**Kick-off: shipping box for 150 mm wafers**

Our wafer customers need a box that stores and ships 25 silicon wafers and opens in their cleanrooms. We expect to make 100,000 a year. It is a cheap, reusable shipping item, so unit cost matters a great deal.

**Payload.** SEMI M1 wafers: 150 mm across, 0.675 mm thick, with a 57.5 mm flat turned any way. Touch them only at the edge. In the closed box, press each with 0.5 to 2 N.

**At the tool.** The 25 wafers must reach the tools as a set, without being handled singly. Tools to SEMI E1 expect:
- 4.76 mm pitch, true within 0.25 mm over the set
- first slot 14.53 ± 0.25 mm from the end face; 143 mm overall length
- slot bottoms 151 to 153.5 mm apart, and 1.5 to 1.9 mm wide at the wafer's seats
- two bottom rails at 95 mm centres, each with a central notch

Stood on that end face, the wafers must lie parallel to it within 0.25 mm so that a robot can reach between them. A full set must also pass to a second holder, open side to open side.

**Box limits.**
- Closed: at most 225 mm across the wafers, 180 mm along the set and 205 mm high
- Empty: at most 0.75 kg
- Stored five high, full, without sliding off one another
- Carried by its lower or upper part without opening
- Opened by gloved hands without tools, at no more than 30 N a side

**Environment.** 5 to 55 °C; knocks of 20 g when packed; air freight, so pressure must equalise. Dust must stay out, with tape round the joint during transport. Everything is washed in deionised water and isopropanol, and must rinse and drain. Staff must see whether a box is loaded without opening it.

Processes and suppliers are open.

**Design reasoning**

**What 25 wafers weigh on the box**

A wafer weighs 27.5 g, so a full set is 0.69 kg, or 7 N. With an empty box near 0.66 kg, a full one weighs 1.35 kg. Five high, the bottom box carries four others: 4 × 13.2 N = 53 N. I design for 70 N.

A 20 g knock loads one wafer with 0.0275 × 196 = 5.4 N. That is well above the permitted 2 N of pressing, so springs alone cannot hold a wafer still. Something firm must stop it close by.

**Wafers on edge, in a cassette that lifts out**

Slots moulded into the tub would save a piece, but the wafers would then be moved singly at the tool. A separate cassette carries the SEMI E1 interfaces and leaves the box free to be a dust cover.

Wafers lying flat would need pressing from the side. On edge, they settle onto two seats by their own weight, and a lid coming straight down presses them the same way. So there are four pieces: base, cassette, lid, and a spring retainer fixed in the lid.

**Hands go under the round wafers**

The cassette is 174 mm across its top flanges, so the box is at least 180 mm wide. Outside handles with 25 mm of finger room each would make that 230 mm, over the limit. A handle on top would make the 184.8 mm height about 210 mm, also over.

Round wafers leave the lower corners empty. I sink a hand recess there in each side of the base, 75 mm wide at the table, with a roof sloping at about 45°.

**Natural polypropylene, 2 mm thick**

All four pieces are unpigmented PP. It is translucent, stands washing in water and isopropanol, and bends repeatedly, which the latches and springs need. Polycarbonate is clearer, but at 1.2 against 0.9 g/cm³ the same box would weigh 0.88 kg.

Base and lid have about 0.18 m² of wall. Each extra millimetre adds about 0.16 kg, so 3 mm walls would also break the mass limit. I use 2 mm, with 1.8 mm round the rim.

**Slots that are level yet leave the mould**

The cassette has two toothed side walls that curve in to the seats and end in rails. At one end an H-shaped bar and flanges form the tool's datum face.

Teeth need draft, but equal draft on both flanks would tilt the wafers when the cassette stands on its end. So the flank that then lies under the wafer, the shelf, stays level along the wafer's edge, and the opposite flank takes the draft. The slot is 1.6 mm wide at the seats and opens to more than 3 mm at the mouth. The cassette lies tilted by 0.65° in its mould, which lets the core leave the level shelves.

Two 4 mm pins on one top flange and two 4.5 mm holes in the other align two cassettes mouth to mouth.

**Two fingers per wafer, too far apart for the flat**

One spring could land on the flat and miss. The flat spans 2 × asin(28.75/75) = 45°. I put a short finger 28° to one side of the top and a long one 33° to the other. At 61° apart, the flat cannot lie under both. They change sides at each slot, so the wide V of one finger passes the narrow neck of the next with 1.05 mm between them.

The fingers average 1.6 mm thick and stay bent about 1.7 and 2.7 mm. As cantilevers of E·w·t³/4L³:
- short: 1,030 × 3.2 × 1.6³ / (4 × 19³) = 0.49 N/mm, so 0.8 N
- long: 1,030 × 4.2 × 1.6³ / (4 × 25³) = 0.28 N/mm, so 0.8 N

The necks and the spine give too, so I estimate 0.7 N from each. Together they press down with about 1.2 N, or 30 N for the set. The long finger's neck sees 0.7 × 10 × 6 / (2.26 × 1.6²) = 7 MPa, against a yield near 27 MPa.

Fingers moulded into the lid would trap steel between themselves and the crown, so the retainer is its own piece. Its pips bear on the crown, which takes the 30 N; four heat-staked studs only locate and hang it. The pips leave a 0.8 mm gap for rinsing. The spine lies 1.1 mm above the wafers, and the stud heads about 0.9 mm above those beside them; both rise some 0.6 mm as the lid gives under the springs. They are the wafers' firm stop, except for a wafer with its flat up: its top edge lies 75 − √(75² − 28.75²) = 5.7 mm lower, about 5 mm clear of the spine. So a rib hangs from the lid along each side, 46 mm from the middle and just beyond the finger tips, where such a wafer is round again. It ends 1.5 mm above the wafers' edge. From the spine's far edge to a rib is 51°, so the 45° flat cannot hide both.

**A latch made from the lid's own wall**

Separate clips add pieces and rubbing joints. A tab slit into the skirt would be only 9.5 mm long; bending it 1.4 mm strains it by 1.5 × 1.8 × 1.4 / 9.5² = 4%, more than I accept for repeated use. So the skirt has no slits, and the whole side wall bows.

Two lugs on each side of the base's lip snap 1.4 mm into eyes in the skirt. To open, fingertips enter a pocket 64 mm wide, with 14.7 mm of height below the skirt, and pull outward.

Lifted by the lid, the four lugs share at most 13 N of weight and 30 N of spring force. That is 11 N each on 8 × 1.4 mm, about 1 MPa.

**Where the cassette and the next box stand**

Each cassette rail stands in four flared forks with 0.4 mm of play a side. A rib in the rail's notch centres it, and stops 0.6 mm beyond each end catch the rail if a lengthwise knock bends that rib. The lid's eaves lie 0.5 mm above the cassette's flanges; with 0.15 mm of latch play, the cassette can rise 0.65 mm.

Four corner pads on the lid rise 3.8 mm into steps under the next box.

**Four injection moulds**

At 100,000 a year and a cycle of up to 60 s, one cavity runs about 1,700 hours, so single cavities suffice.

- **Base:** parted at the seam, with a slide for each latch pocket. The sprue stub hides in a 0.6 mm dimple underneath.
- **Lid:** gated at the skirt's edge, with outside slides for the eyes. Closed catch bars would need lifters inside the skirt.
- **Cassette:** a toothed core from the mouth and a slide for each end wall.
- **Retainer:** two plates, parted along its back.

Nothing is bought in; the user supplies the wafers.

**Assembly**

1. Trim the gates, let the pieces finish shrinking, and gauge slots and rims.
2. Stake the retainer into the lid.
3. Wash and dry base, cassette and sprung lid separately.
4. Lower the cassette into the base, then the wafers into their slots.
5. Press the lid on until both sides click; tape the seam.

**Check against the brief**

- **Closed size:** met, 203 × 163.5 × 184.8 mm against 225 × 180 × 205 mm.
- **Empty mass:** met, about 0.66 kg against 0.75 kg.
- **Slot bottoms:** drawn 1.6 mm wide at the seats, 151.6 mm apart at the wafer's centre and 153 mm at the top; warp is to be tested.
- **Rails, end face, length:** drawn at 95, 14.53 and 143 mm; the moulded 14.53 mm is to be tested.
- **Pitch over the set:** to be tested. PP shrinkage varies by about ±0.2%, which is ±0.23 mm on 114.24 mm and uses nearly all of the tolerance. The core's pitch must be corrected to the mean shrinkage measured.
- **Wafers parallel to the end face:** drawn so; warp is to be tested.
- **Set transfer:** provided by pins and holes; to be tested.
- **0.5 to 2 N per wafer:** not met when warm. I estimate 1.2 N when new, but only 0.5 to 0.6 N with the flat under one finger. Heat and creep take that below 0.5 N: PP keeps about half its stiffness at 55 °C, which leaves 0.3 N. The retainer needs a washable plastic that softens and creeps less, at a higher price, and its fingers must be resized so that one alone keeps 0.5 N and two stay under 2 N.
- **Edge contact only:** met; seats, slot flanks and Vs touch the wafer there, and in a knock so do the spine, the stud heads and the lid's ribs.
- **Opening force:** to be tested; I estimate 15 N a side when loaded.
- **Carrying by either part, stacking:** lifting by the lid puts about 1 MPa on the lugs. Stresses at the hand recesses and under the stack's 53 N are still to be worked out; creep is to be tested.
- **20 g knock:** to be tested. An upward knock overcomes the fingers, and the wafer's edge meets the spine or a stud head. With the flat up neither is near, and the edge meets the lid's two side ribs instead. The set then pushes the lid up with 25 × 5.4 = 135 N; whether the latches hold that must be worked out too.
- **Dust and pressure:** the skirt laps the lip by 9.2 mm, but by only about 5 mm above the finger pockets, with 0.3 mm of play, so the box breathes while untaped. Tape closes that path, so equalising in air freight isn't shown: a tape that passes air, or a filtered vent, must be chosen before release. The eyes simplify the moulds but remain an open weak spot; they face the lip, and only the tape covers them. If dust passes them, closed catch bars must replace them. To be tested.
- **5 to 55 °C, washing, draining, visibility:** to be tested on first mouldings.
- **Cost:** not costed; prices for the moulds and pieces are needed before any mould is ordered.

One more weak spot is closing the lid. I estimate that a free wafer leans up to 1.6 mm at the nearer V, and play adds almost 0.6 mm. The Vs gather 2.2 mm, so nothing is spare: the Vs must become wider, or the slots let wafers lean less. Closing over leaning wafers is then to be tested, and the box is not for wafers thinner than the brief's.

The model below still has the PP retainer, and these Vs and slots. Both points must be settled before the moulds for lid, retainer and cassette are ordered.

design.py (build123d, millimetres) builds the pieces and their assembly, and ends with product, the parts list, where each made piece names the folder of its shop programs. Its other words: bodies: what moves as one, the first standing still; joins: how the copies of a body hold; joints: a tree, each at 0 in the pose drawn; after: joints that move first; holds_by: the pair that keeps a setting, or hand, or load; lifts_off: kept on by its weight, or free to be pulled out; flexible: thin and springy; stops: copies that meet at the end of a range; order: each copy with the way it comes from, and how far; show: about six seconds of the product at work; set: formed after fitting; comes_out: pulls right out; prop: only held or worked on; bends: pressed aside as the other moves; limbs: a latch, tab or flap that bends as part of its piece; carries: the load of its use; yearly: how many are made in a year; spec: the ratings, loads, sizes and flows of such a product.

FILE: design.py
"""Shipping box for 25 wafers of 150 mm: base, cassette, and lid with its spring retainer, moulded in natural PP."""
from math import cos, radians, sin, sqrt, tan

from build123d import *

# Box. X runs across the wafers and Y along the stack; base and lid have their heights above the table.
LENGTH, WIDTH, HEIGHT = 203, 163.5, 184.8
WALL, RIM_WALL = 2, 1.8
FINE_DRAFT, DRAFT, WALL_DRAFT, STEP_DRAFT = 0.55, 1, 2.5, 5
EDGE_R, ROOT_R = 2.5, 0.8
LEAD_IN = 20  # angle of the ramps that guide one piece into another
FAR = 250  # length of a through cut
BOTH_WAYS = (Rot(Z=0), Rot(Z=180))

# Wafer: SEMI M1, 150 mm. Slots and H-bar face: SEMI E1.
WAFER_D, WAFER_T, WAFER_FLAT = 150, 0.675, 57.5
SLOTS, PITCH, FIRST_SLOT, CASSETTE_LENGTH = 25, 4.76, 14.53, 143
AXIS_Z, LOADED = 100, 5
WAFER_R = WAFER_D / 2
FIRST_Y = -(SLOTS - 1) * PITCH / 2
SLOT_SHIFT = -0.45  # centres the lean of a free wafer, which is larger away from the H-bar, on its fingers wherever its flat lies
DATUM_Y = FIRST_Y + SLOT_SHIFT - FIRST_SLOT

# Rim
RIM_R, RIM_EDGE_R = 16, 2
BAND_Z, SEAM_Z, FLANGE_Z = 70.5, 87, 98.5
KEY_WIDTH, KEY_DEPTH, KEY_FLANK = 21, 3.5, 55
LIP_PLAY, LIP_CHAMFER = 0.3, 0.9
LIP_INSET, LIP_Z = RIM_WALL + LIP_PLAY, FLANGE_Z - WALL - LIP_PLAY

# Base
TUB_LENGTH, TUB_WIDTH, TUB_R = 192, 153.5, 10  # at the seam
PANEL_X, PANEL_Y = 65.5, 68.5  # sunk end panel, at the table
RECESS_Y, RECESS_FOOT_X = 37.5, 52
RECESS_KNEE, RECESS_BACK = (54.5, 26), (88, 59)  # x and z at both ends of its sloping roof
TUNNEL_FOOT_X, TUNNEL_X, TUNNEL_Z = 42.5, 39, 17
BULGE_R, BULGE_Y, BULGE_Z = 70, 60, 7.5
STEP_X, STEP_Y = 61, 57.5
SEAT_YS, SEAT_Z, SEAT_PLAY = (-52, -26, 26, 52), 11, 0.4
FORK_Z, FORK_FLARE = 20, 32
RIB_LENGTH, RIB_T, RIB_Z = 16, 1.4, 15
END_STOP_Z, END_PLAY = 24, 0.6
GATE_D, DIMPLE_D, DIMPLE_DEPTH = 4.6, 14, 0.6

# Lid
HOOD_LENGTH, HOOD_WIDTH, HOOD_R = 191, 154.5, 10  # at the flange
ARCH_R, ARCH_Y = 88, 63
ARCH_LEDGE_X, ARCH_LEDGE_Z = 35, 172.5
VALLEY_X, VALLEY_Z = 47.5, 163.5
SHOULDER_X, SHOULDER_Z = 62.5, 181
EAVE_X, EAVE_Z = (77, 81), 178  # the step down along each shoulder
PAD_Y = 61
STUDS, STUD_PITCH = 4, 7 * PITCH  # each lies between two slots
STUD_D, STUD_HEAD_D, STUD_HEAD_H = 2.5, 5, 1.1
FLAT_STOP_X, FLAT_STOP_Z = 46, 161.2  # ribs that stop a wafer with its flat up, 1.5 above its edge
CROWN_Z = SHOULDER_Z - WALL

# Latch: two lugs on each side of the base's lip snap into the lid's skirt
POCKET_WIDTH, POCKET_Z = 64, BAND_Z + RIM_WALL
POCKET_X, LEDGE_Z = 89, 91
LUG_Y, LUG_WIDTH, LUG_GRIP, LUG_LAND, LUG_RAMP = 17, 8, 1.4, 0.5, 30
EYE_WIDTH, EYE_HEIGHT, EYE_PLAY = 10, 3.4, 0.15
BOW_Z, BOW_SWING = 150, 2  # a pull of 15 N bows the side wall below this height, and moves the eyes 2 outward
SKIRT_X, BOW_X = LENGTH / 2 - RIM_WALL, (HOOD_LENGTH - WALL) / 2 - (BOW_Z - FLANGE_Z) * tan(radians(WALL_DRAFT))

# Retainer, with heights from the wafers' axis
SPINE_WIDTH, SPINE_T, SPINE_RIB_T, SPINE_RIB_DEPTH = 36, 2.1, 1.3, 1.7
STAND_OFF, PIP_X, PIP_LENGTH = 0.8, 16.5, 1.5
BOSS_D, BOSS_BORE, STUD_PLAY = 8, 6.5, 0.1
FINGER_R, FINGER_TIP, FINGER_TIP_T = 70, (43, 58.6), 1.1  # its back is an arc from the spine's edge to this point
FINGER_GAP, FINGER_NECK_X = 1.05, (25, 31.5)
# Short and long finger: width, the V's angle from the top, and how far the V is moulded past the wafer's edge
FINGERS = ((3.2, 28, 2.3), (4.2, 33, 3.3))  # in a full, latched box they stay bent 1.7 and 2.7, and press each wafer down with 1.2 N
VEE_LENGTH, VEE_TILT = 2.2, 9  # short, so that a bent finger's V swings clear of an unbent neighbour's
VEE_LAND, VEE_ROOT, VEE_DEPTH = 0.4, 0.7, 2
VEE_WIDTH, SPINE_LENGTH = PITCH + VEE_LAND, SLOTS * PITCH + 2 * VEE_LAND
SPINE_R, SPINE_Z = ARCH_R - WALL - STAND_OFF, CROWN_Z - STAND_OFF - AXIS_Z

# Cassette, with heights from the wafers' axis
SIDE_WALL, SLOT_X, SLOT_WIDTH, SEAT_ANGLE = 2.2, 75.8, 1.56, 45
TOOTH_DEPTH, TOOTH_PATH_R, TOOTH_T = 10, 75.3, 4.4  # its thickness before the flanks are cut
TOOTH_LEAD = [(71.5, 67), (66, 26)]  # x and z where the teeth's edges slope back toward the mouth
CORE_TILT = 0.65  # the core leaves this much away from the H-bar, which gives level shelves their draft
SLIDE_DRAFT = DRAFT + CORE_TILT
SHELF, CEILING = (2, -3.5), (7.5, 9.1)  # flare and outward lean of a tooth's two flanks
RAIL_X, RAIL_T, RAIL_TOP_T = 47.5, 2.4, 3.2
NOTCH = [(5, 0), (0.8, 2.5), (0.7, 5)]  # half widths and heights
TOP_Z, TOP_T, TOP_WIDTH = 75.5, 3, 10
PIN_X, PIN_Y, PIN_D, PIN_H, HOLE_D = 82, 66.5, 4, 4, 4.5
END_Y, END_T, END_TOP_Z = 61.8, 3.3, 58
END_BOW, END_BOW_X = 4, 38
CROSSBAR_Z, WINDOW_X, WINDOW_R = (-20, 8), (50, 69.5, 72), 5
PICKUP_X, PICKUP_Z, PICKUP_HEIGHT, BAR_T = 72, 17, 82, 2.6
RAIL_Z, BACK_Y = SEAT_Z - AXIS_Z, DATUM_Y + CASSETTE_LENGTH
THROAT_X = RAIL_X - RAIL_TOP_T / 2  # the opening between the rails, where the seats begin
THROAT_Z = -sqrt(WAFER_R**2 - THROAT_X**2)


def slope(angle):
    return tan(radians(angle))


def both_sides(half):
    """A symmetric outline from the points of its +X half."""
    return half + [(-x, z) for x, z in reversed(half)]


def drafted_block(length, width, radius, z, height, draft, at=(0, 0)):
    """A block that narrows away from the plane z: upward, or downward if its height is negative."""
    with BuildPart(mode=Mode.PRIVATE) as block:
        with BuildSketch():
            RectangleRounded(length, width, radius) if radius else Rectangle(length, width)
        extrude(amount=abs(height), taper=draft)
    return Pos(*at, z) * Rot(X=0 if height > 0 else 180) * block.part


def drafted_slab(half_y, z, reach, draft):
    """All that lies between two drafted faces, which stand at +-half_y at the height z."""
    with BuildPart(mode=Mode.PRIVATE) as slab:
        with BuildSketch(Plane.YZ):
            Polygon(both_sides([(half_y + h * slope(draft), z - h) for h in (reach, -reach)]), align=None)
        extrude(amount=FAR, both=True)
    return slab.part


def rim_block(inset, z0, z1):
    """The rim's outline less an inset, narrowing from z0 to z1."""
    return drafted_block(LENGTH - 2 * inset, WIDTH - 2 * inset, RIM_R - inset, z0, z1 - z0, DRAFT)


def hood_block(inset, z, height, draft):
    """The outline of the lid's wall at its flange less an inset, narrowing away from z."""
    return drafted_block(HOOD_LENGTH - 2 * inset, HOOD_WIDTH - 2 * inset, HOOD_R - inset, z, height, draft)


def rim_keys(inset):
    """The bevel at the middle of each end rim, which keys the lid into the base's lip."""
    face = Plane((0, (KEY_DEPTH - WIDTH) / 2, FLANGE_Z - KEY_DEPTH / 2), x_dir=(1, 0, 0), z_dir=(0, -1, 1))
    with BuildPart(mode=Mode.PRIVATE) as keys:
        with BuildSketch(face.offset(-inset)):
            Polygon(both_sides([(KEY_WIDTH / 2 + inset + v / slope(KEY_FLANK), v) for v in (-KEY_DEPTH, KEY_DEPTH)]), align=None)
        extrude(amount=KEY_DEPTH)
        mirror(about=Plane.XZ)
    return keys.part


def creases(part, convex):
    """The sharp outside or inside edges of a shell's body, but for those round its mouth."""
    beside, found = {}, ShapeList()
    for face in part.faces():
        for edge in face.edges():
            beside.setdefault(edge, []).append(face)
    for edge, faces in beside.items():
        at = edge @ 0.5
        a, b = faces[0].normal_at(at), faces[-1].normal_at(at)
        if a.dot(b) < 0.98 and not SEAM_Z - 1 < at.Z < FLANGE_Z + 1 and part.is_inside(at + (a - b) * 0.1) != convex:
            found.append(edge)
    return found


def tub(inset):
    """The base below the seam as a solid: its outside at inset 0, its room at inset WALL."""
    back_top = (RECESS_BACK[0] + (FLANGE_Z - RECESS_BACK[1]) * slope(DRAFT), FLANGE_Z)
    with BuildPart(mode=Mode.PRIVATE) as recesses:
        with BuildSketch(Plane.XZ) as side:
            Polygon((RECESS_FOOT_X, -1), (LENGTH, -1), (LENGTH, FLANGE_Z), back_top, RECESS_BACK, RECESS_KNEE, align=None)
            fillet(side.vertices().filter_by_position(Axis.Y, 0, BAND_Z), 3 * WALL)
            offset(amount=inset)
        extrude(amount=FAR, both=True)
        add(drafted_slab(RECESS_Y + inset, 0, FAR, DRAFT), mode=Mode.INTERSECT)
        mirror(about=Plane.YZ)
    with BuildPart(mode=Mode.PRIVATE) as bulge:
        with BuildSketch(Plane.XZ):
            with Locations((0, BULGE_Z + BULGE_R)):
                Circle(BULGE_R - inset)
        extrude(amount=FAR, both=True)
        add(drafted_slab(BULGE_Y - inset, TUNNEL_Z, TUNNEL_Z - BULGE_Z + 1, -STEP_DRAFT), mode=Mode.INTERSECT)
    with BuildPart(mode=Mode.PRIVATE) as body:
        add(drafted_block(TUB_LENGTH - 2 * inset, TUB_WIDTH - 2 * inset, TUB_R - inset, SEAM_Z, inset - SEAM_Z, WALL_DRAFT))
        add(recesses.part, mode=Mode.SUBTRACT)
        # End panels, sunk between the corner posts
        with BuildSketch():
            with GridLocations(0, 2 * PANEL_Y + WIDTH, 1, 2):
                Rectangle(2 * (PANEL_X + inset), WIDTH + 2 * inset)
        extrude(amount=FLANGE_Z, taper=WALL_DRAFT, mode=Mode.SUBTRACT)
        # Tunnel between the rail troughs, with the floor bulging into it
        with BuildSketch(Plane.XZ) as tunnel:
            Polygon(both_sides([(TUNNEL_FOOT_X, -1), (TUNNEL_X, TUNNEL_Z)]), align=None)
            fillet(tunnel.vertices().group_by(Axis.Y)[-1], WALL / 2)
            offset(amount=inset)
        extrude(amount=FAR, both=True, mode=Mode.SUBTRACT)
        add(bulge.part)
        # Stacking steps, which take the pads of the lid below
        with BuildSketch():
            with GridLocations(2 * STEP_X + WIDTH, 2 * STEP_Y + WIDTH, 2, 2):
                Rectangle(WIDTH + 2 * inset, WIDTH + 2 * inset)
        extrude(amount=HEIGHT - SHOULDER_Z + inset, taper=STEP_DRAFT, mode=Mode.SUBTRACT)
        fillet(creases(body.part, convex=False), ROOT_R + inset)
        fillet(creases(body.part, convex=True), EDGE_R - inset)
    return body.part


def hood(inset):
    """The lid above its flange as a solid: its outside at inset 0, its room at inset WALL."""
    with BuildPart(mode=Mode.PRIVATE) as between_pads:
        with BuildSketch(Plane.XZ) as step:
            Polygon(both_sides([(EAVE_X[0], SHOULDER_Z), (EAVE_X[1], EAVE_Z), (LENGTH, EAVE_Z), (LENGTH, FAR)]), align=None)
            fillet(step.vertices(), 2 * WALL)
            offset(amount=inset)
        extrude(amount=FAR, both=True)
        add(drafted_slab(PAD_Y + inset, EAVE_Z, FAR, -STEP_DRAFT), mode=Mode.INTERSECT)
        fillet(creases(between_pads.part, convex=True).filter_by_position(Axis.Z, 0, HEIGHT).filter_by(Axis.Y, reverse=True), ROOT_R + inset)
    with BuildPart(mode=Mode.PRIVATE) as arch:
        with BuildSketch(Plane.XZ):
            with Locations((0, SHOULDER_Z - ARCH_R)):
                Circle(ARCH_R - inset)
        extrude(amount=FAR, both=True)
        add(drafted_slab(ARCH_Y - inset, ARCH_LEDGE_Z, HEIGHT - ARCH_LEDGE_Z + inset, STEP_DRAFT), mode=Mode.INTERSECT)
        fillet(arch.edges().filter_by(GeomType.ELLIPSE), EDGE_R - inset)
    with BuildPart(mode=Mode.PRIVATE) as body:
        add(hood_block(inset, FLANGE_Z - inset, HEIGHT - FLANGE_Z, WALL_DRAFT))
        # Valleys and end ledges between the shoulders
        with BuildSketch(Plane.XZ) as channel:
            Polygon(both_sides([(ARCH_LEDGE_X, ARCH_LEDGE_Z), (VALLEY_X, VALLEY_Z), (SHOULDER_X, VALLEY_Z),
                                (SHOULDER_X + (FAR - VALLEY_Z) * slope(WALL_DRAFT), FAR)]), align=None)
            fillet(channel.vertices(), 2 * WALL)
            offset(amount=inset)
        extrude(amount=FAR, both=True, mode=Mode.SUBTRACT)
        add(between_pads.part, mode=Mode.SUBTRACT)
        fillet(creases(body.part, convex=True), EDGE_R - inset)
        add(arch.part)
    return body.part


def pocket():
    """The finger pocket behind the +X skirt; its roof carries the lugs."""
    height = LEDGE_Z - POCKET_Z - 2 * (SKIRT_X - POCKET_X) * slope(FINE_DRAFT)
    with BuildPart(mode=Mode.PRIVATE) as hollow:
        with BuildSketch(Plane.YZ.offset(POCKET_X)):
            with Locations((0, (POCKET_Z + LEDGE_Z) / 2)):
                Rectangle(POCKET_WIDTH, height)
        extrude(amount=LENGTH / 2 + 1 - POCKET_X, taper=-FINE_DRAFT)
    return hollow.part


def make_base():
    # For each of the cassette's rails: a ramped stop at both ends, forks as wide as the trough, and a rib for its notch
    with BuildPart(mode=Mode.PRIVATE) as end_stops:
        add(drafted_block(RIB_T, WIDTH, 0, 0, END_STOP_Z, FINE_DRAFT, (RAIL_X, 0)))
        with BuildSketch(Plane.YZ):
            stop_y = END_Y + END_PLAY
            Polygon(both_sides([(stop_y - SEAT_Z * slope(FINE_DRAFT), 0), (stop_y + (RIB_Z - SEAT_Z) * slope(FINE_DRAFT), RIB_Z),
                                (stop_y + (END_STOP_Z - RIB_Z) * slope(LEAD_IN), END_STOP_Z)]), align=None)
        extrude(amount=FAR, mode=Mode.SUBTRACT)
    with BuildPart(mode=Mode.PRIVATE) as ribs:
        for y in SEAT_YS:
            add(drafted_block(RIB_LENGTH, RIB_T, 0, 0, FORK_Z, FINE_DRAFT, (RAIL_X, y)))
        with BuildSketch(Plane.XZ):
            with Locations((RAIL_X, SEAT_Z)):
                Polygon(both_sides([(RAIL_T / 2 + SEAT_PLAY + h * slope(FORK_FLARE), h) for h in (0, FORK_Z)]), align=None)
        extrude(amount=FAR, both=True, mode=Mode.SUBTRACT)
        add(drafted_block(RIB_LENGTH, RIB_T, 0, 0, RIB_Z, FINE_DRAFT, (RAIL_X, 0)))
        add(end_stops.part)
        mirror(about=Plane.YZ)
    with BuildPart(mode=Mode.PRIVATE) as lugs:
        root_x, tip_x = SKIRT_X - RIM_WALL / 2, SKIRT_X + LUG_GRIP
        with BuildSketch(Plane.XZ.offset(LUG_Y), Plane.XZ.offset(-LUG_Y)):
            Polygon((root_x, SEAM_Z), (tip_x, SEAM_Z), (tip_x, LEDGE_Z + LUG_LAND),
                    (root_x, LEDGE_Z + LUG_LAND + (tip_x - root_x) / slope(LUG_RAMP)), align=None)
        extrude(amount=LUG_WIDTH / 2, both=True)
    with BuildPart() as base:
        # Rim band, hanging from a flange, and the inset lip with its lead-in
        add(rim_block(0, SEAM_Z, BAND_Z))
        fillet(base.edges().group_by(Axis.Z)[0], ROOT_R)
        add(rim_block(RIM_WALL, BAND_Z, SEAM_Z - WALL), mode=Mode.SUBTRACT)
        add(rim_block(LIP_INSET, SEAM_Z, LIP_Z))
        chamfer(base.edges().group_by(Axis.Z)[-1], LIP_CHAMFER)
        add(rim_block(LIP_INSET + RIM_WALL, LIP_Z, SEAM_Z), mode=Mode.SUBTRACT)
        add(rim_keys(LIP_INSET), mode=Mode.SUBTRACT)
        add(tub(0))
        add(tub(WALL) - ribs.part, mode=Mode.SUBTRACT)
        # The sprue is nipped off inside a dimple; its stub is drawn at the most that may stay
        with BuildSketch():
            with Locations((RAIL_X, 0)):
                Circle(DIMPLE_D / 2)
                Circle(GATE_D / 2, mode=Mode.SUBTRACT)
        extrude(amount=DIMPLE_DEPTH, mode=Mode.SUBTRACT)
        # Latch housings, drafted both ways from the seam
        inner = POCKET_X - WALL
        for turn in BOTH_WAYS:
            for outer, z in ((LENGTH / 2 - LIP_INSET - RIM_WALL / 2, LEDGE_Z + WALL), (LENGTH / 2 - (RIM_WALL + ROOT_R) / 2, BAND_Z)):
                add(turn * drafted_block(outer - inner, POCKET_WIDTH + 2 * WALL, 0, SEAM_Z, z - SEAM_Z, DRAFT, ((inner + outer) / 2, 0)))
            add(turn * lugs.part)
            add(turn * pocket(), mode=Mode.SUBTRACT)
    return base.part


def eyes():
    """The openings for the +X lugs. They face the lip's outside, under the sealing tape."""
    with BuildPart(mode=Mode.PRIVATE) as openings:
        with BuildSketch(Plane.YZ.offset(SKIRT_X - LIP_PLAY)):
            with Locations((0, LEDGE_Z - EYE_PLAY + EYE_HEIGHT / 2)), GridLocations(2 * LUG_Y, 0, 2, 1):
                RectangleRounded(EYE_WIDTH, EYE_HEIGHT, LUG_LAND)
        extrude(amount=LIP_INSET + 1, taper=-FINE_DRAFT)
    return openings.part


def make_lid(staked=True):
    """The lid with its studs heat-staked over the retainer, or with plain studs as it is moulded."""
    neck = Plane((0, 0, CROWN_Z - SPINE_T), z_dir=(0, 0, -1))
    end_d = STUD_HEAD_D if staked else STUD_D
    with BuildPart(mode=Mode.PRIVATE) as stud:
        with BuildSketch(neck):
            Circle(STUD_D / 2)
        extrude(amount=SPINE_T + WALL / 2, dir=(0, 0, 1))
        with BuildSketch(neck):
            Circle(end_d / 2)
        extrude(amount=STUD_HEAD_H * (STUD_HEAD_D / end_d) ** 2, taper=DRAFT)
        fillet(stud.edges().sort_by(Axis.Z)[0], ROOT_R)
    with BuildPart() as lid:
        # Shell, flange and skirt, which lap the base's lip all round against dust; it is no airtight seal
        add(rim_block(0, SEAM_Z, FLANGE_Z))
        fillet(lid.edges().group_by(Axis.Z)[-1], RIM_EDGE_R)
        add(hood(0))
        flange = lid.faces().filter_by(Plane.XY).sort_by(Axis.Z)[1]
        fillet(flange.inner_wires()[0].edges(), ROOT_R)
        add(rim_keys(0), mode=Mode.SUBTRACT)
        add(rim_block(RIM_WALL, SEAM_Z, FLANGE_Z - WALL) - rim_keys(RIM_WALL), mode=Mode.SUBTRACT)
        chamfer(lid.faces().sort_by(Axis.Z)[0].inner_wires()[0].edges(), LIP_CHAMFER)
        add(hood(WALL), mode=Mode.SUBTRACT)
        add([turn * eyes() for turn in BOTH_WAYS], mode=Mode.SUBTRACT)
        # Ribs beyond the finger tips, rooted in the middle of the arch's wall, for wafers whose flats face the crown
        root_z = SHOULDER_Z - ARCH_R + sqrt((ARCH_R - WALL / 2) ** 2 - FLAT_STOP_X**2)
        for x in (-FLAT_STOP_X, FLAT_STOP_X):
            add(drafted_block(RIB_T, SPINE_LENGTH, 0, root_z, FLAT_STOP_Z - root_z, FINE_DRAFT, (x, 0)))
        # Studs for the retainer
        with GridLocations(0, STUD_PITCH, 1, STUDS):
            add(stud.part)
    return lid.part


def under_retainer(inset=0, tip_inset=0):
    """End view of all below the retainer's back, less an inset: the spine follows the crown, and the fingers curve down from it."""
    r = SPINE_R - inset
    knee = Vector(SPINE_WIDTH / 2, SHOULDER_Z - ARCH_R - AXIS_Z + sqrt(r**2 - (SPINE_WIDTH / 2) ** 2))
    tip = Vector(FINGER_TIP) - Vector(FINGER_TIP).normalized() * tip_inset
    with BuildSketch(mode=Mode.PRIVATE) as view:
        with BuildLine():
            RadiusArc(knee, tip, FINGER_R)
            Polyline(tip, (tip.X, 0), (0, 0))
            mirror(about=Plane.YZ)
            RadiusArc((-knee.X, knee.Y), knee, r)
        make_face()
    return view.sketch


def finger(width, angle, preload):
    """One +X finger. Its V is a whole pitch wide, so that it gathers a wafer that leans in its slot."""
    root = Vector(0, 0, WAFER_R - preload).rotate(Axis.Y, angle)
    neck = 2 * (PITCH - FINGER_GAP) - VEE_WIDTH
    edge = [(SPINE_WIDTH / 2, width / 2), (FINGER_NECK_X[0], width / 2), (FINGER_NECK_X[1], neck / 2), (root.X, neck / 2)]
    # The V is tilted so that it lies along the wafer's edge once the finger is bent
    with BuildPart(mode=Mode.PRIVATE) as vee:
        add(drafted_block(VEE_LENGTH, VEE_WIDTH, 0, root.Z + 2 * VEE_LENGTH, -4 * VEE_LENGTH, FINE_DRAFT, (root.X, 0)))
        with BuildSketch(Plane(root, x_dir=(0, 1, 0), z_dir=Vector(1, 0, 0).rotate(Axis.Y, angle + VEE_TILT))):
            Polygon(both_sides([(PITCH, -FAR), (PITCH, -VEE_DEPTH), (VEE_WIDTH / 2 - VEE_LAND, -VEE_DEPTH), (VEE_ROOT / 2, 0)]), align=None)
        extrude(amount=FAR, both=True, mode=Mode.SUBTRACT)
    with BuildPart(mode=Mode.PRIVATE) as arm:
        with BuildSketch():
            Polygon([(x, -y) for x, y in edge] + edge[::-1], align=None)
        extrude(amount=FAR)
        extrude(Plane.XZ * under_retainer(SPINE_T, FINGER_TIP_T), PITCH, both=True, mode=Mode.SUBTRACT)
        add(vee.part)
        extrude(Plane.XZ * under_retainer(), PITCH, both=True, mode=Mode.INTERSECT)
    return arm.part


def make_retainer():
    """A ribbed spine under the lid's crown with two fingers a wafer, too far apart for its flat to lie under both; drawn as moulded."""
    # A rib runs on each side of every slot; its two pips bear on the crown and leave a gap for rinsing
    with BuildPart(mode=Mode.PRIVATE) as ribs:
        with BuildSketch(Plane.XZ):
            with GridLocations(2 * PIP_X, 0, 2, 1):
                Rectangle(PIP_LENGTH, FAR)
            with Locations((0, SHOULDER_Z - ARCH_R - AXIS_Z)):
                Circle(ARCH_R - WALL, mode=Mode.INTERSECT)
                Circle(SPINE_R - SPINE_T / 2)
                Circle(SPINE_R - SPINE_T - SPINE_RIB_DEPTH, mode=Mode.SUBTRACT)
        extrude(amount=FAR, both=True)
        with BuildSketch(Plane.YZ):
            with Locations((0, SPINE_Z)), GridLocations(PITCH, 0, SLOTS + 1, 1):
                Polygon(both_sides([(SPINE_RIB_T / 2 + h * slope(FINE_DRAFT), h) for h in (VALLEY_Z - CROWN_Z, 0)] + [(SPINE_RIB_T / 3, WALL)]), align=None)
        extrude(amount=SPINE_WIDTH / 2, both=True, mode=Mode.INTERSECT)
    with BuildPart() as retainer:
        with BuildSketch(Plane.XZ):
            add(under_retainer())
            add(under_retainer(SPINE_T, FINGER_TIP_T), mode=Mode.SUBTRACT)
            Rectangle(SPINE_WIDTH, FAR, mode=Mode.INTERSECT)
        extrude(amount=FAR, both=True)
        add(ribs.part)
        add(drafted_slab(SPINE_LENGTH / 2, SPINE_Z, FAR, -FINE_DRAFT), mode=Mode.INTERSECT)
        # Bosses for the lid's studs, sunk underneath for the staking tool and the heads
        with Locations((0, 0, SPINE_Z)), GridLocations(0, STUD_PITCH, 1, STUDS):
            Cylinder(BOSS_D / 2, 2 * (STAND_OFF - STUD_PLAY))
            Hole((STUD_D + STUD_PLAY) / 2)
        with BuildSketch(Plane.XY.offset(SPINE_Z + STAND_OFF - SPINE_T)):
            with GridLocations(0, STUD_PITCH, 1, STUDS):
                Circle(BOSS_BORE / 2)
        extrude(amount=-FAR, mode=Mode.SUBTRACT)
        # Each wafer has a short and a long finger; they change sides at every slot, so that neighbouring Vs pass each other
        pair = [finger(*sizes) for sizes in FINGERS]
        add([Pos(Y=FIRST_Y + n * PITCH) * turn * pair[(n + side) % 2] for n in range(SLOTS) for side, turn in enumerate(BOTH_WAYS)])
    return retainer.part


def wafer_room(grow=0):
    """End view of the slot bottoms, grown outward: seats at the wafer's radius, easing out to drafted sides."""
    down = Vector(sin(radians(SEAT_ANGLE)), -cos(radians(SEAT_ANGLE)))
    out = Vector(cos(radians(FINE_DRAFT)), -sin(radians(FINE_DRAFT)))
    ease_r = (SLOT_X - WAFER_R * down.X) / (1 - down.X)
    seat_end = down * (WAFER_R + grow)
    side_start = down * (WAFER_R - ease_r) + out * (ease_r + grow)
    with BuildSketch(mode=Mode.PRIVATE) as room:
        with BuildLine():
            RadiusArc(seat_end, (0, -WAFER_R - grow), WAFER_R + grow)
            RadiusArc(side_start, seat_end, ease_r + grow)
            Polyline(side_start, (side_start.X + (TOP_Z - side_start.Y) * slope(FINE_DRAFT), TOP_Z), (0, TOP_Z))
            mirror(about=Plane.YZ)
        make_face()
    return room.sketch


def between_ends(inset, z, angle):
    """All between the end walls from z up, opening by an angle. Their middle panels bow out to leave room for a robot's blade."""
    half = [(FAR / 2, END_Y - inset), (THROAT_X - WALL, END_Y - inset), (END_BOW_X, END_Y + END_BOW - inset)]
    with BuildPart(mode=Mode.PRIVATE) as block:
        with BuildSketch(Plane.XY.offset(z)):
            Polygon(both_sides([(x, -y) for x, y in reversed(half)] + half), align=None)
        extrude(amount=TOP_Z - z, dir=(0, 0, 1))
        # The far wall leans with the core
        draft(block.faces().filter_by_position(Axis.Y, END_Y / 2, FAR), Plane.XY.offset(z), -angle - CORE_TILT)
        if angle:
            draft(block.faces().filter_by_position(Axis.Y, -FAR, -END_Y / 2), Plane.XY.offset(z), -angle)
    return block.part


def cassette_room():
    """The room between the cassette's four walls, before the teeth."""
    with BuildPart(mode=Mode.PRIVATE) as room:
        with BuildSketch(Plane.XZ):
            add(wafer_room())
        extrude(amount=FAR, both=True)
        add(between_ends(END_T, THROAT_Z, FINE_DRAFT), mode=Mode.INTERSECT)
    return room.part


def flank(side, flare, lean):
    """All beyond a tooth's +Y or -Y flank, which follows the wafer's edge and then runs straight to the mouth."""
    bend = Vector(TOOTH_PATH_R, 0, 0).rotate(Axis.Y, lean)
    face = [(-side * ((PITCH - SLOT_WIDTH) / 2 + d * slope(flare)), d) for d in (-2 * TOOTH_DEPTH, TOOTH_DEPTH)]
    with BuildPart(mode=Mode.PRIVATE) as beyond:
        with BuildSketch(Plane(bend, x_dir=(0, -1, 0), z_dir=Vector(0, 0, 1).rotate(Axis.Y, lean))) as section:
            Polygon((face + [(-side * PITCH, d) for _, d in reversed(face)])[::side], align=None)
        extrude(amount=WAFER_D)
        revolve(section.sketch.faces(), Axis.Y, 90 - lean)
    return beyond.part


def teeth(*flanks):
    """Two facing teeth. With the cassette on its H-bar, their shelves carry a wafer's edge level from the seats to beyond its centre."""
    with BuildPart(mode=Mode.PRIVATE) as rib:
        with BuildSketch(Plane.XZ.offset(SLOT_SHIFT)):
            Polygon((RAIL_X - RAIL_T / 2, THROAT_Z), (PIN_X, THROAT_Z), (PIN_X, TOP_Z), *TOOTH_LEAD, align=None)
            add(wafer_room(SIDE_WALL / 2), mode=Mode.INTERSECT)
            add(wafer_room(-TOOTH_DEPTH), mode=Mode.SUBTRACT)
        extrude(amount=TOOTH_T / 2, both=True)
        add(flanks, mode=Mode.SUBTRACT)
        mirror(about=Plane.YZ)
    return rib.part


def under_flanges():
    """All below the cassette's top flanges, whose undersides are drafted where they overhang the end walls."""
    z = TOP_Z - TOP_T
    with BuildPart(mode=Mode.PRIVATE) as below:
        with BuildSketch(Plane.YZ):
            Polygon(both_sides([(FAR, -FAR), (FAR, z + (FAR - END_Y) * slope(SLIDE_DRAFT)), (END_Y, z)]), align=None)
        extrude(amount=FAR, both=True)
    return below.part


def make_cassette():
    with BuildPart() as cassette:
        # Side walls, rails and end walls
        with BuildSketch(Plane.XZ):
            add(wafer_room(SIDE_WALL))
            with Locations((0, THROAT_Z)):
                Rectangle(2 * RAIL_X, FAR, align=(Align.CENTER, Align.MAX), mode=Mode.SUBTRACT)
            with GridLocations(2 * RAIL_X, 0, 2, 1):
                Polygon(both_sides([(RAIL_T / 2, RAIL_Z), (RAIL_TOP_T / 2, THROAT_Z), (RAIL_TOP_T / 2, THROAT_Z + 1)]), align=None)
        extrude(amount=FAR, both=True)
        add(between_ends(0, RAIL_Z, 0), mode=Mode.INTERSECT)
        # The H-bar and two pickup flanges end in the SEMI E1 datum face; two more flanges stand at the far end
        root_y = END_Y - WALL / 2
        near, far = -DATUM_Y - root_y, BACK_Y - root_y
        add(Plane.XZ * drafted_block(2 * PICKUP_X, BAR_T, 0, root_y, near, SLIDE_DRAFT))
        for x in (-PICKUP_X, PICKUP_X):
            add(Plane.XZ * drafted_block(BAR_T, PICKUP_HEIGHT, ROOT_R, root_y, near, SLIDE_DRAFT, (x, PICKUP_Z)))
            add(Plane.XZ * drafted_block(BAR_T, PICKUP_HEIGHT, ROOT_R, -root_y, -far, SLIDE_DRAFT, (x, PICKUP_Z)))
        add(cassette_room(), mode=Mode.SUBTRACT)
        # Windows above and below the H-bar; the far wall is only lowered
        with BuildSketch(Plane.XZ.offset(END_Y - PITCH)) as windows:
            Polygon(both_sides([(WINDOW_X[0], CROSSBAR_Z[1]), (WINDOW_X[1], END_TOP_Z), (WINDOW_X[2], TOP_Z)]), align=None)
            Polygon(both_sides([(THROAT_X, THROAT_Z), (THROAT_X - (CROSSBAR_Z[0] - THROAT_Z) * slope(DRAFT), CROSSBAR_Z[0])]), align=None)
            fillet(windows.vertices().filter_by_position(Axis.Y, *CROSSBAR_Z), WINDOW_R)
        extrude(amount=FAR, mode=Mode.SUBTRACT)
        with BuildSketch(Plane.XZ):
            Polygon(both_sides([(WINDOW_X[0], END_TOP_Z - END_BOW), (WINDOW_X[1], END_TOP_Z), (WINDOW_X[2], TOP_Z)]), align=None)
        extrude(amount=-FAR, mode=Mode.SUBTRACT)
        # Locating notch in each rail
        with BuildSketch(Plane.YZ):
            Polygon(both_sides([(y, RAIL_Z + z) for y, z in NOTCH]), align=None)
        extrude(amount=FAR, both=True, mode=Mode.SUBTRACT)
        # Top flanges, which the lid's end walls and eaves stop, with transfer pins on one and holes in the other
        for side in (-1, 1):
            add(drafted_block(TOP_WIDTH, 2 * BACK_Y, TOP_T, TOP_Z - TOP_T, TOP_T, SLIDE_DRAFT, (side * PIN_X, 0)) - under_flanges())
        for y in (-PIN_Y, PIN_Y):
            with Locations((PIN_X, y, TOP_Z)):
                Cone(PIN_D / 2, PIN_D / 2 - PIN_H * slope(STEP_DRAFT), PIN_H, align=(Align.CENTER, Align.CENTER, Align.MIN))
            with Locations((-PIN_X, y, TOP_Z)):
                Hole(HOLE_D / 2, TOP_T)
        # The ceilings take all the draft, so each slot opens from SEMI E1's width at the wafer to a lead-in at the mouth
        shelf, ceiling = flank(1, *SHELF), flank(-1, *CEILING)
        rows = [teeth(shelf), *[teeth(shelf, ceiling)] * (SLOTS - 1), teeth(ceiling)]
        add([Pos(Y=DATUM_Y + FIRST_SLOT + (n - 0.5) * PITCH) * row for n, row in enumerate(rows)])
    return cassette.part


def make_wafer():
    with BuildPart() as wafer:
        with BuildSketch(Plane.XZ):
            Circle(WAFER_R)
            with Locations((0, sqrt(WAFER_R**2 - (WAFER_FLAT / 2) ** 2))):
                Rectangle(WAFER_D, WAFER_R, align=(Align.CENTER, Align.MIN), mode=Mode.SUBTRACT)
        extrude(amount=WAFER_T / 2, both=True)
    return wafer.part


if __name__ == "__main__":
    wafer = make_wafer()
    assembly = Compound(children=[
        Location((0, 0, 0)) * make_base(),  # Base-1
        Location((0, 0, AXIS_Z)) * make_cassette(),  # Cassette-1
        *[Location((0, FIRST_Y + n * PITCH, AXIS_Z)) * wafer for n in range(LOADED)],  # Wafer
        Location((0, 0, 0)) * make_lid(),  # Lid-1
        Location((0, 0, AXIS_Z)) * make_retainer(),  # Retainer-1
    ])

WAFERS = [f"Wafer-{n + 1}" for n in range(LOADED)]
NATURAL_PP = {"material": "PP", "finish": "frosted clear white plastic"}  # unpigmented and milky as moulded
UP, LID_OFF = [0, 0, 1], 250
LATCHES = {"right latch": 1, "left latch": -1}
LATCHED, UNLATCHED = dict.fromkeys(LATCHES, 0), dict.fromkeys(LATCHES, BOW_SWING)
product = {
    "name": "Shipping box for 25 wafers of 150 mm",
    "yearly": 100000,
    "pieces": {
        "Base": {"folder": "base", **NATURAL_PP},
        "Cassette": {"folder": "cassette", **NATURAL_PP},
        "Lid": {"folder": "lid", "set": True, **NATURAL_PP},
        "Retainer": {"folder": "retainer", "flexible": True, **NATURAL_PP},  # its fingers average 1.6 thick; spine and Vs are deeper
        "Wafer": {"bought": "silicon wafer 150 x 0.675, SEMI M1", "material": "silicon", "finish": "#8f96b8 polished silicon", "grams": 27.5, "prop": True},
    },
    "bodies": {"base": ["Base-1"], "cassette": ["Cassette-1", *WAFERS[1:]], "wafer": WAFERS[:1], "lid": ["Lid-1", "Retainer-1"]},
    "joins": [["Lid-1", "Retainer-1", "stake"]],
    "limbs": [{"name": name, "of": "Lid-1", "at": [side * BOW_X, 0, BOW_Z], "axis": [0, -side, 0], "range": [0, BOW_SWING],
               "box": [[min(side * POCKET_X, side * LENGTH), -POCKET_WIDTH / 2, SEAM_Z - 1],
                       [max(side * POCKET_X, side * LENGTH), POCKET_WIDTH / 2, BOW_Z]]} for name, side in LATCHES.items()],
    "joints": [
        {"name": "lid", "type": "slide", "on": "base", "moves": "lid", "at": [0, 0, SEAM_Z], "axis": UP, "range": [0, LID_OFF],
         "comes_out": True, "after": UNLATCHED, "holds_by": "hand"},
        {"name": "cassette", "type": "slide", "on": "base", "moves": "cassette", "at": [0, 0, SEAT_Z], "axis": UP, "range": [0, 100],
         "comes_out": True, "after": {**UNLATCHED, "lid": LID_OFF}, "holds_by": "hand"},
        {"name": "wafer", "type": "slide", "on": "cassette", "moves": "wafer", "at": [0, FIRST_Y, AXIS_Z], "axis": UP, "range": [0, 155],
         "comes_out": True, "lifts_off": True, "after": {**UNLATCHED, "lid": LID_OFF}, "holds_by": ["Retainer-1", "Wafer-1"]},
    ],
    "stops": [
        {"joint": "lid", "at": 0, "between": ["Lid-1", "Base-1"]},
        {"joint": "cassette", "at": 0, "between": ["Cassette-1", "Base-1"]},
        {"joint": "wafer", "at": 0, "between": ["Wafer-1", "Cassette-1"]},
    ],
    "bends": [["Retainer-1", name] for name in WAFERS],
    "order": [
        {"put": ["Base-1"]},
        {"put": ["Cassette-1"], "from": UP, "travel": 100},
        {"put": WAFERS, "from": UP, "travel": 160},
        {"group": "sprung lid", "steps": [{"put": ["Retainer-1"]}, {"put": ["Lid-1"], "from": UP, "travel": 100}]},
        {"put": ["@sprung lid"], "from": UP, "travel": 100},
    ],
    "show": [
        {"move": UNLATCHED, "seconds": 0.5},
        {"move": {"lid": 200}, "seconds": 1.2},
        {"move": {"cassette": 45, **LATCHED}, "seconds": 0.8},
        {"move": {"wafer": 70}, "seconds": 0.9},
        {"move": {"wafer": 0, "cassette": 0}, "seconds": 1.1},
        {"move": {"lid": 12}, "seconds": 1},
        {"move": UNLATCHED, "seconds": 0.2},
        {"move": {"lid": 0}, "seconds": 0.3},
        {"move": LATCHED, "seconds": 0.2},
    ],
    "carries": [{"on": ["Cassette-1"], "newtons": 7}, {"on": ["Lid-1"], "newtons": 70}],  # 25 wafers; five full boxes on top
    "spec": {
        "size": [LENGTH, WIDTH, HEIGHT], "wafer": WAFER_D, "range_c": [5, 55],
        "grams": 800,  # with five wafers
        "loads": [{"joint": name, "newtons": 30} for name in LATCHES],
        "wetted": ["Base-1", "Cassette-1", "Lid-1", "Retainer-1"], "meets": ["DI water", "IPA"],  # only in washing
        "mates": [["Cassette-1", "wafer slots 150"], ["Wafer-1", "wafer 150"]],
    },
}
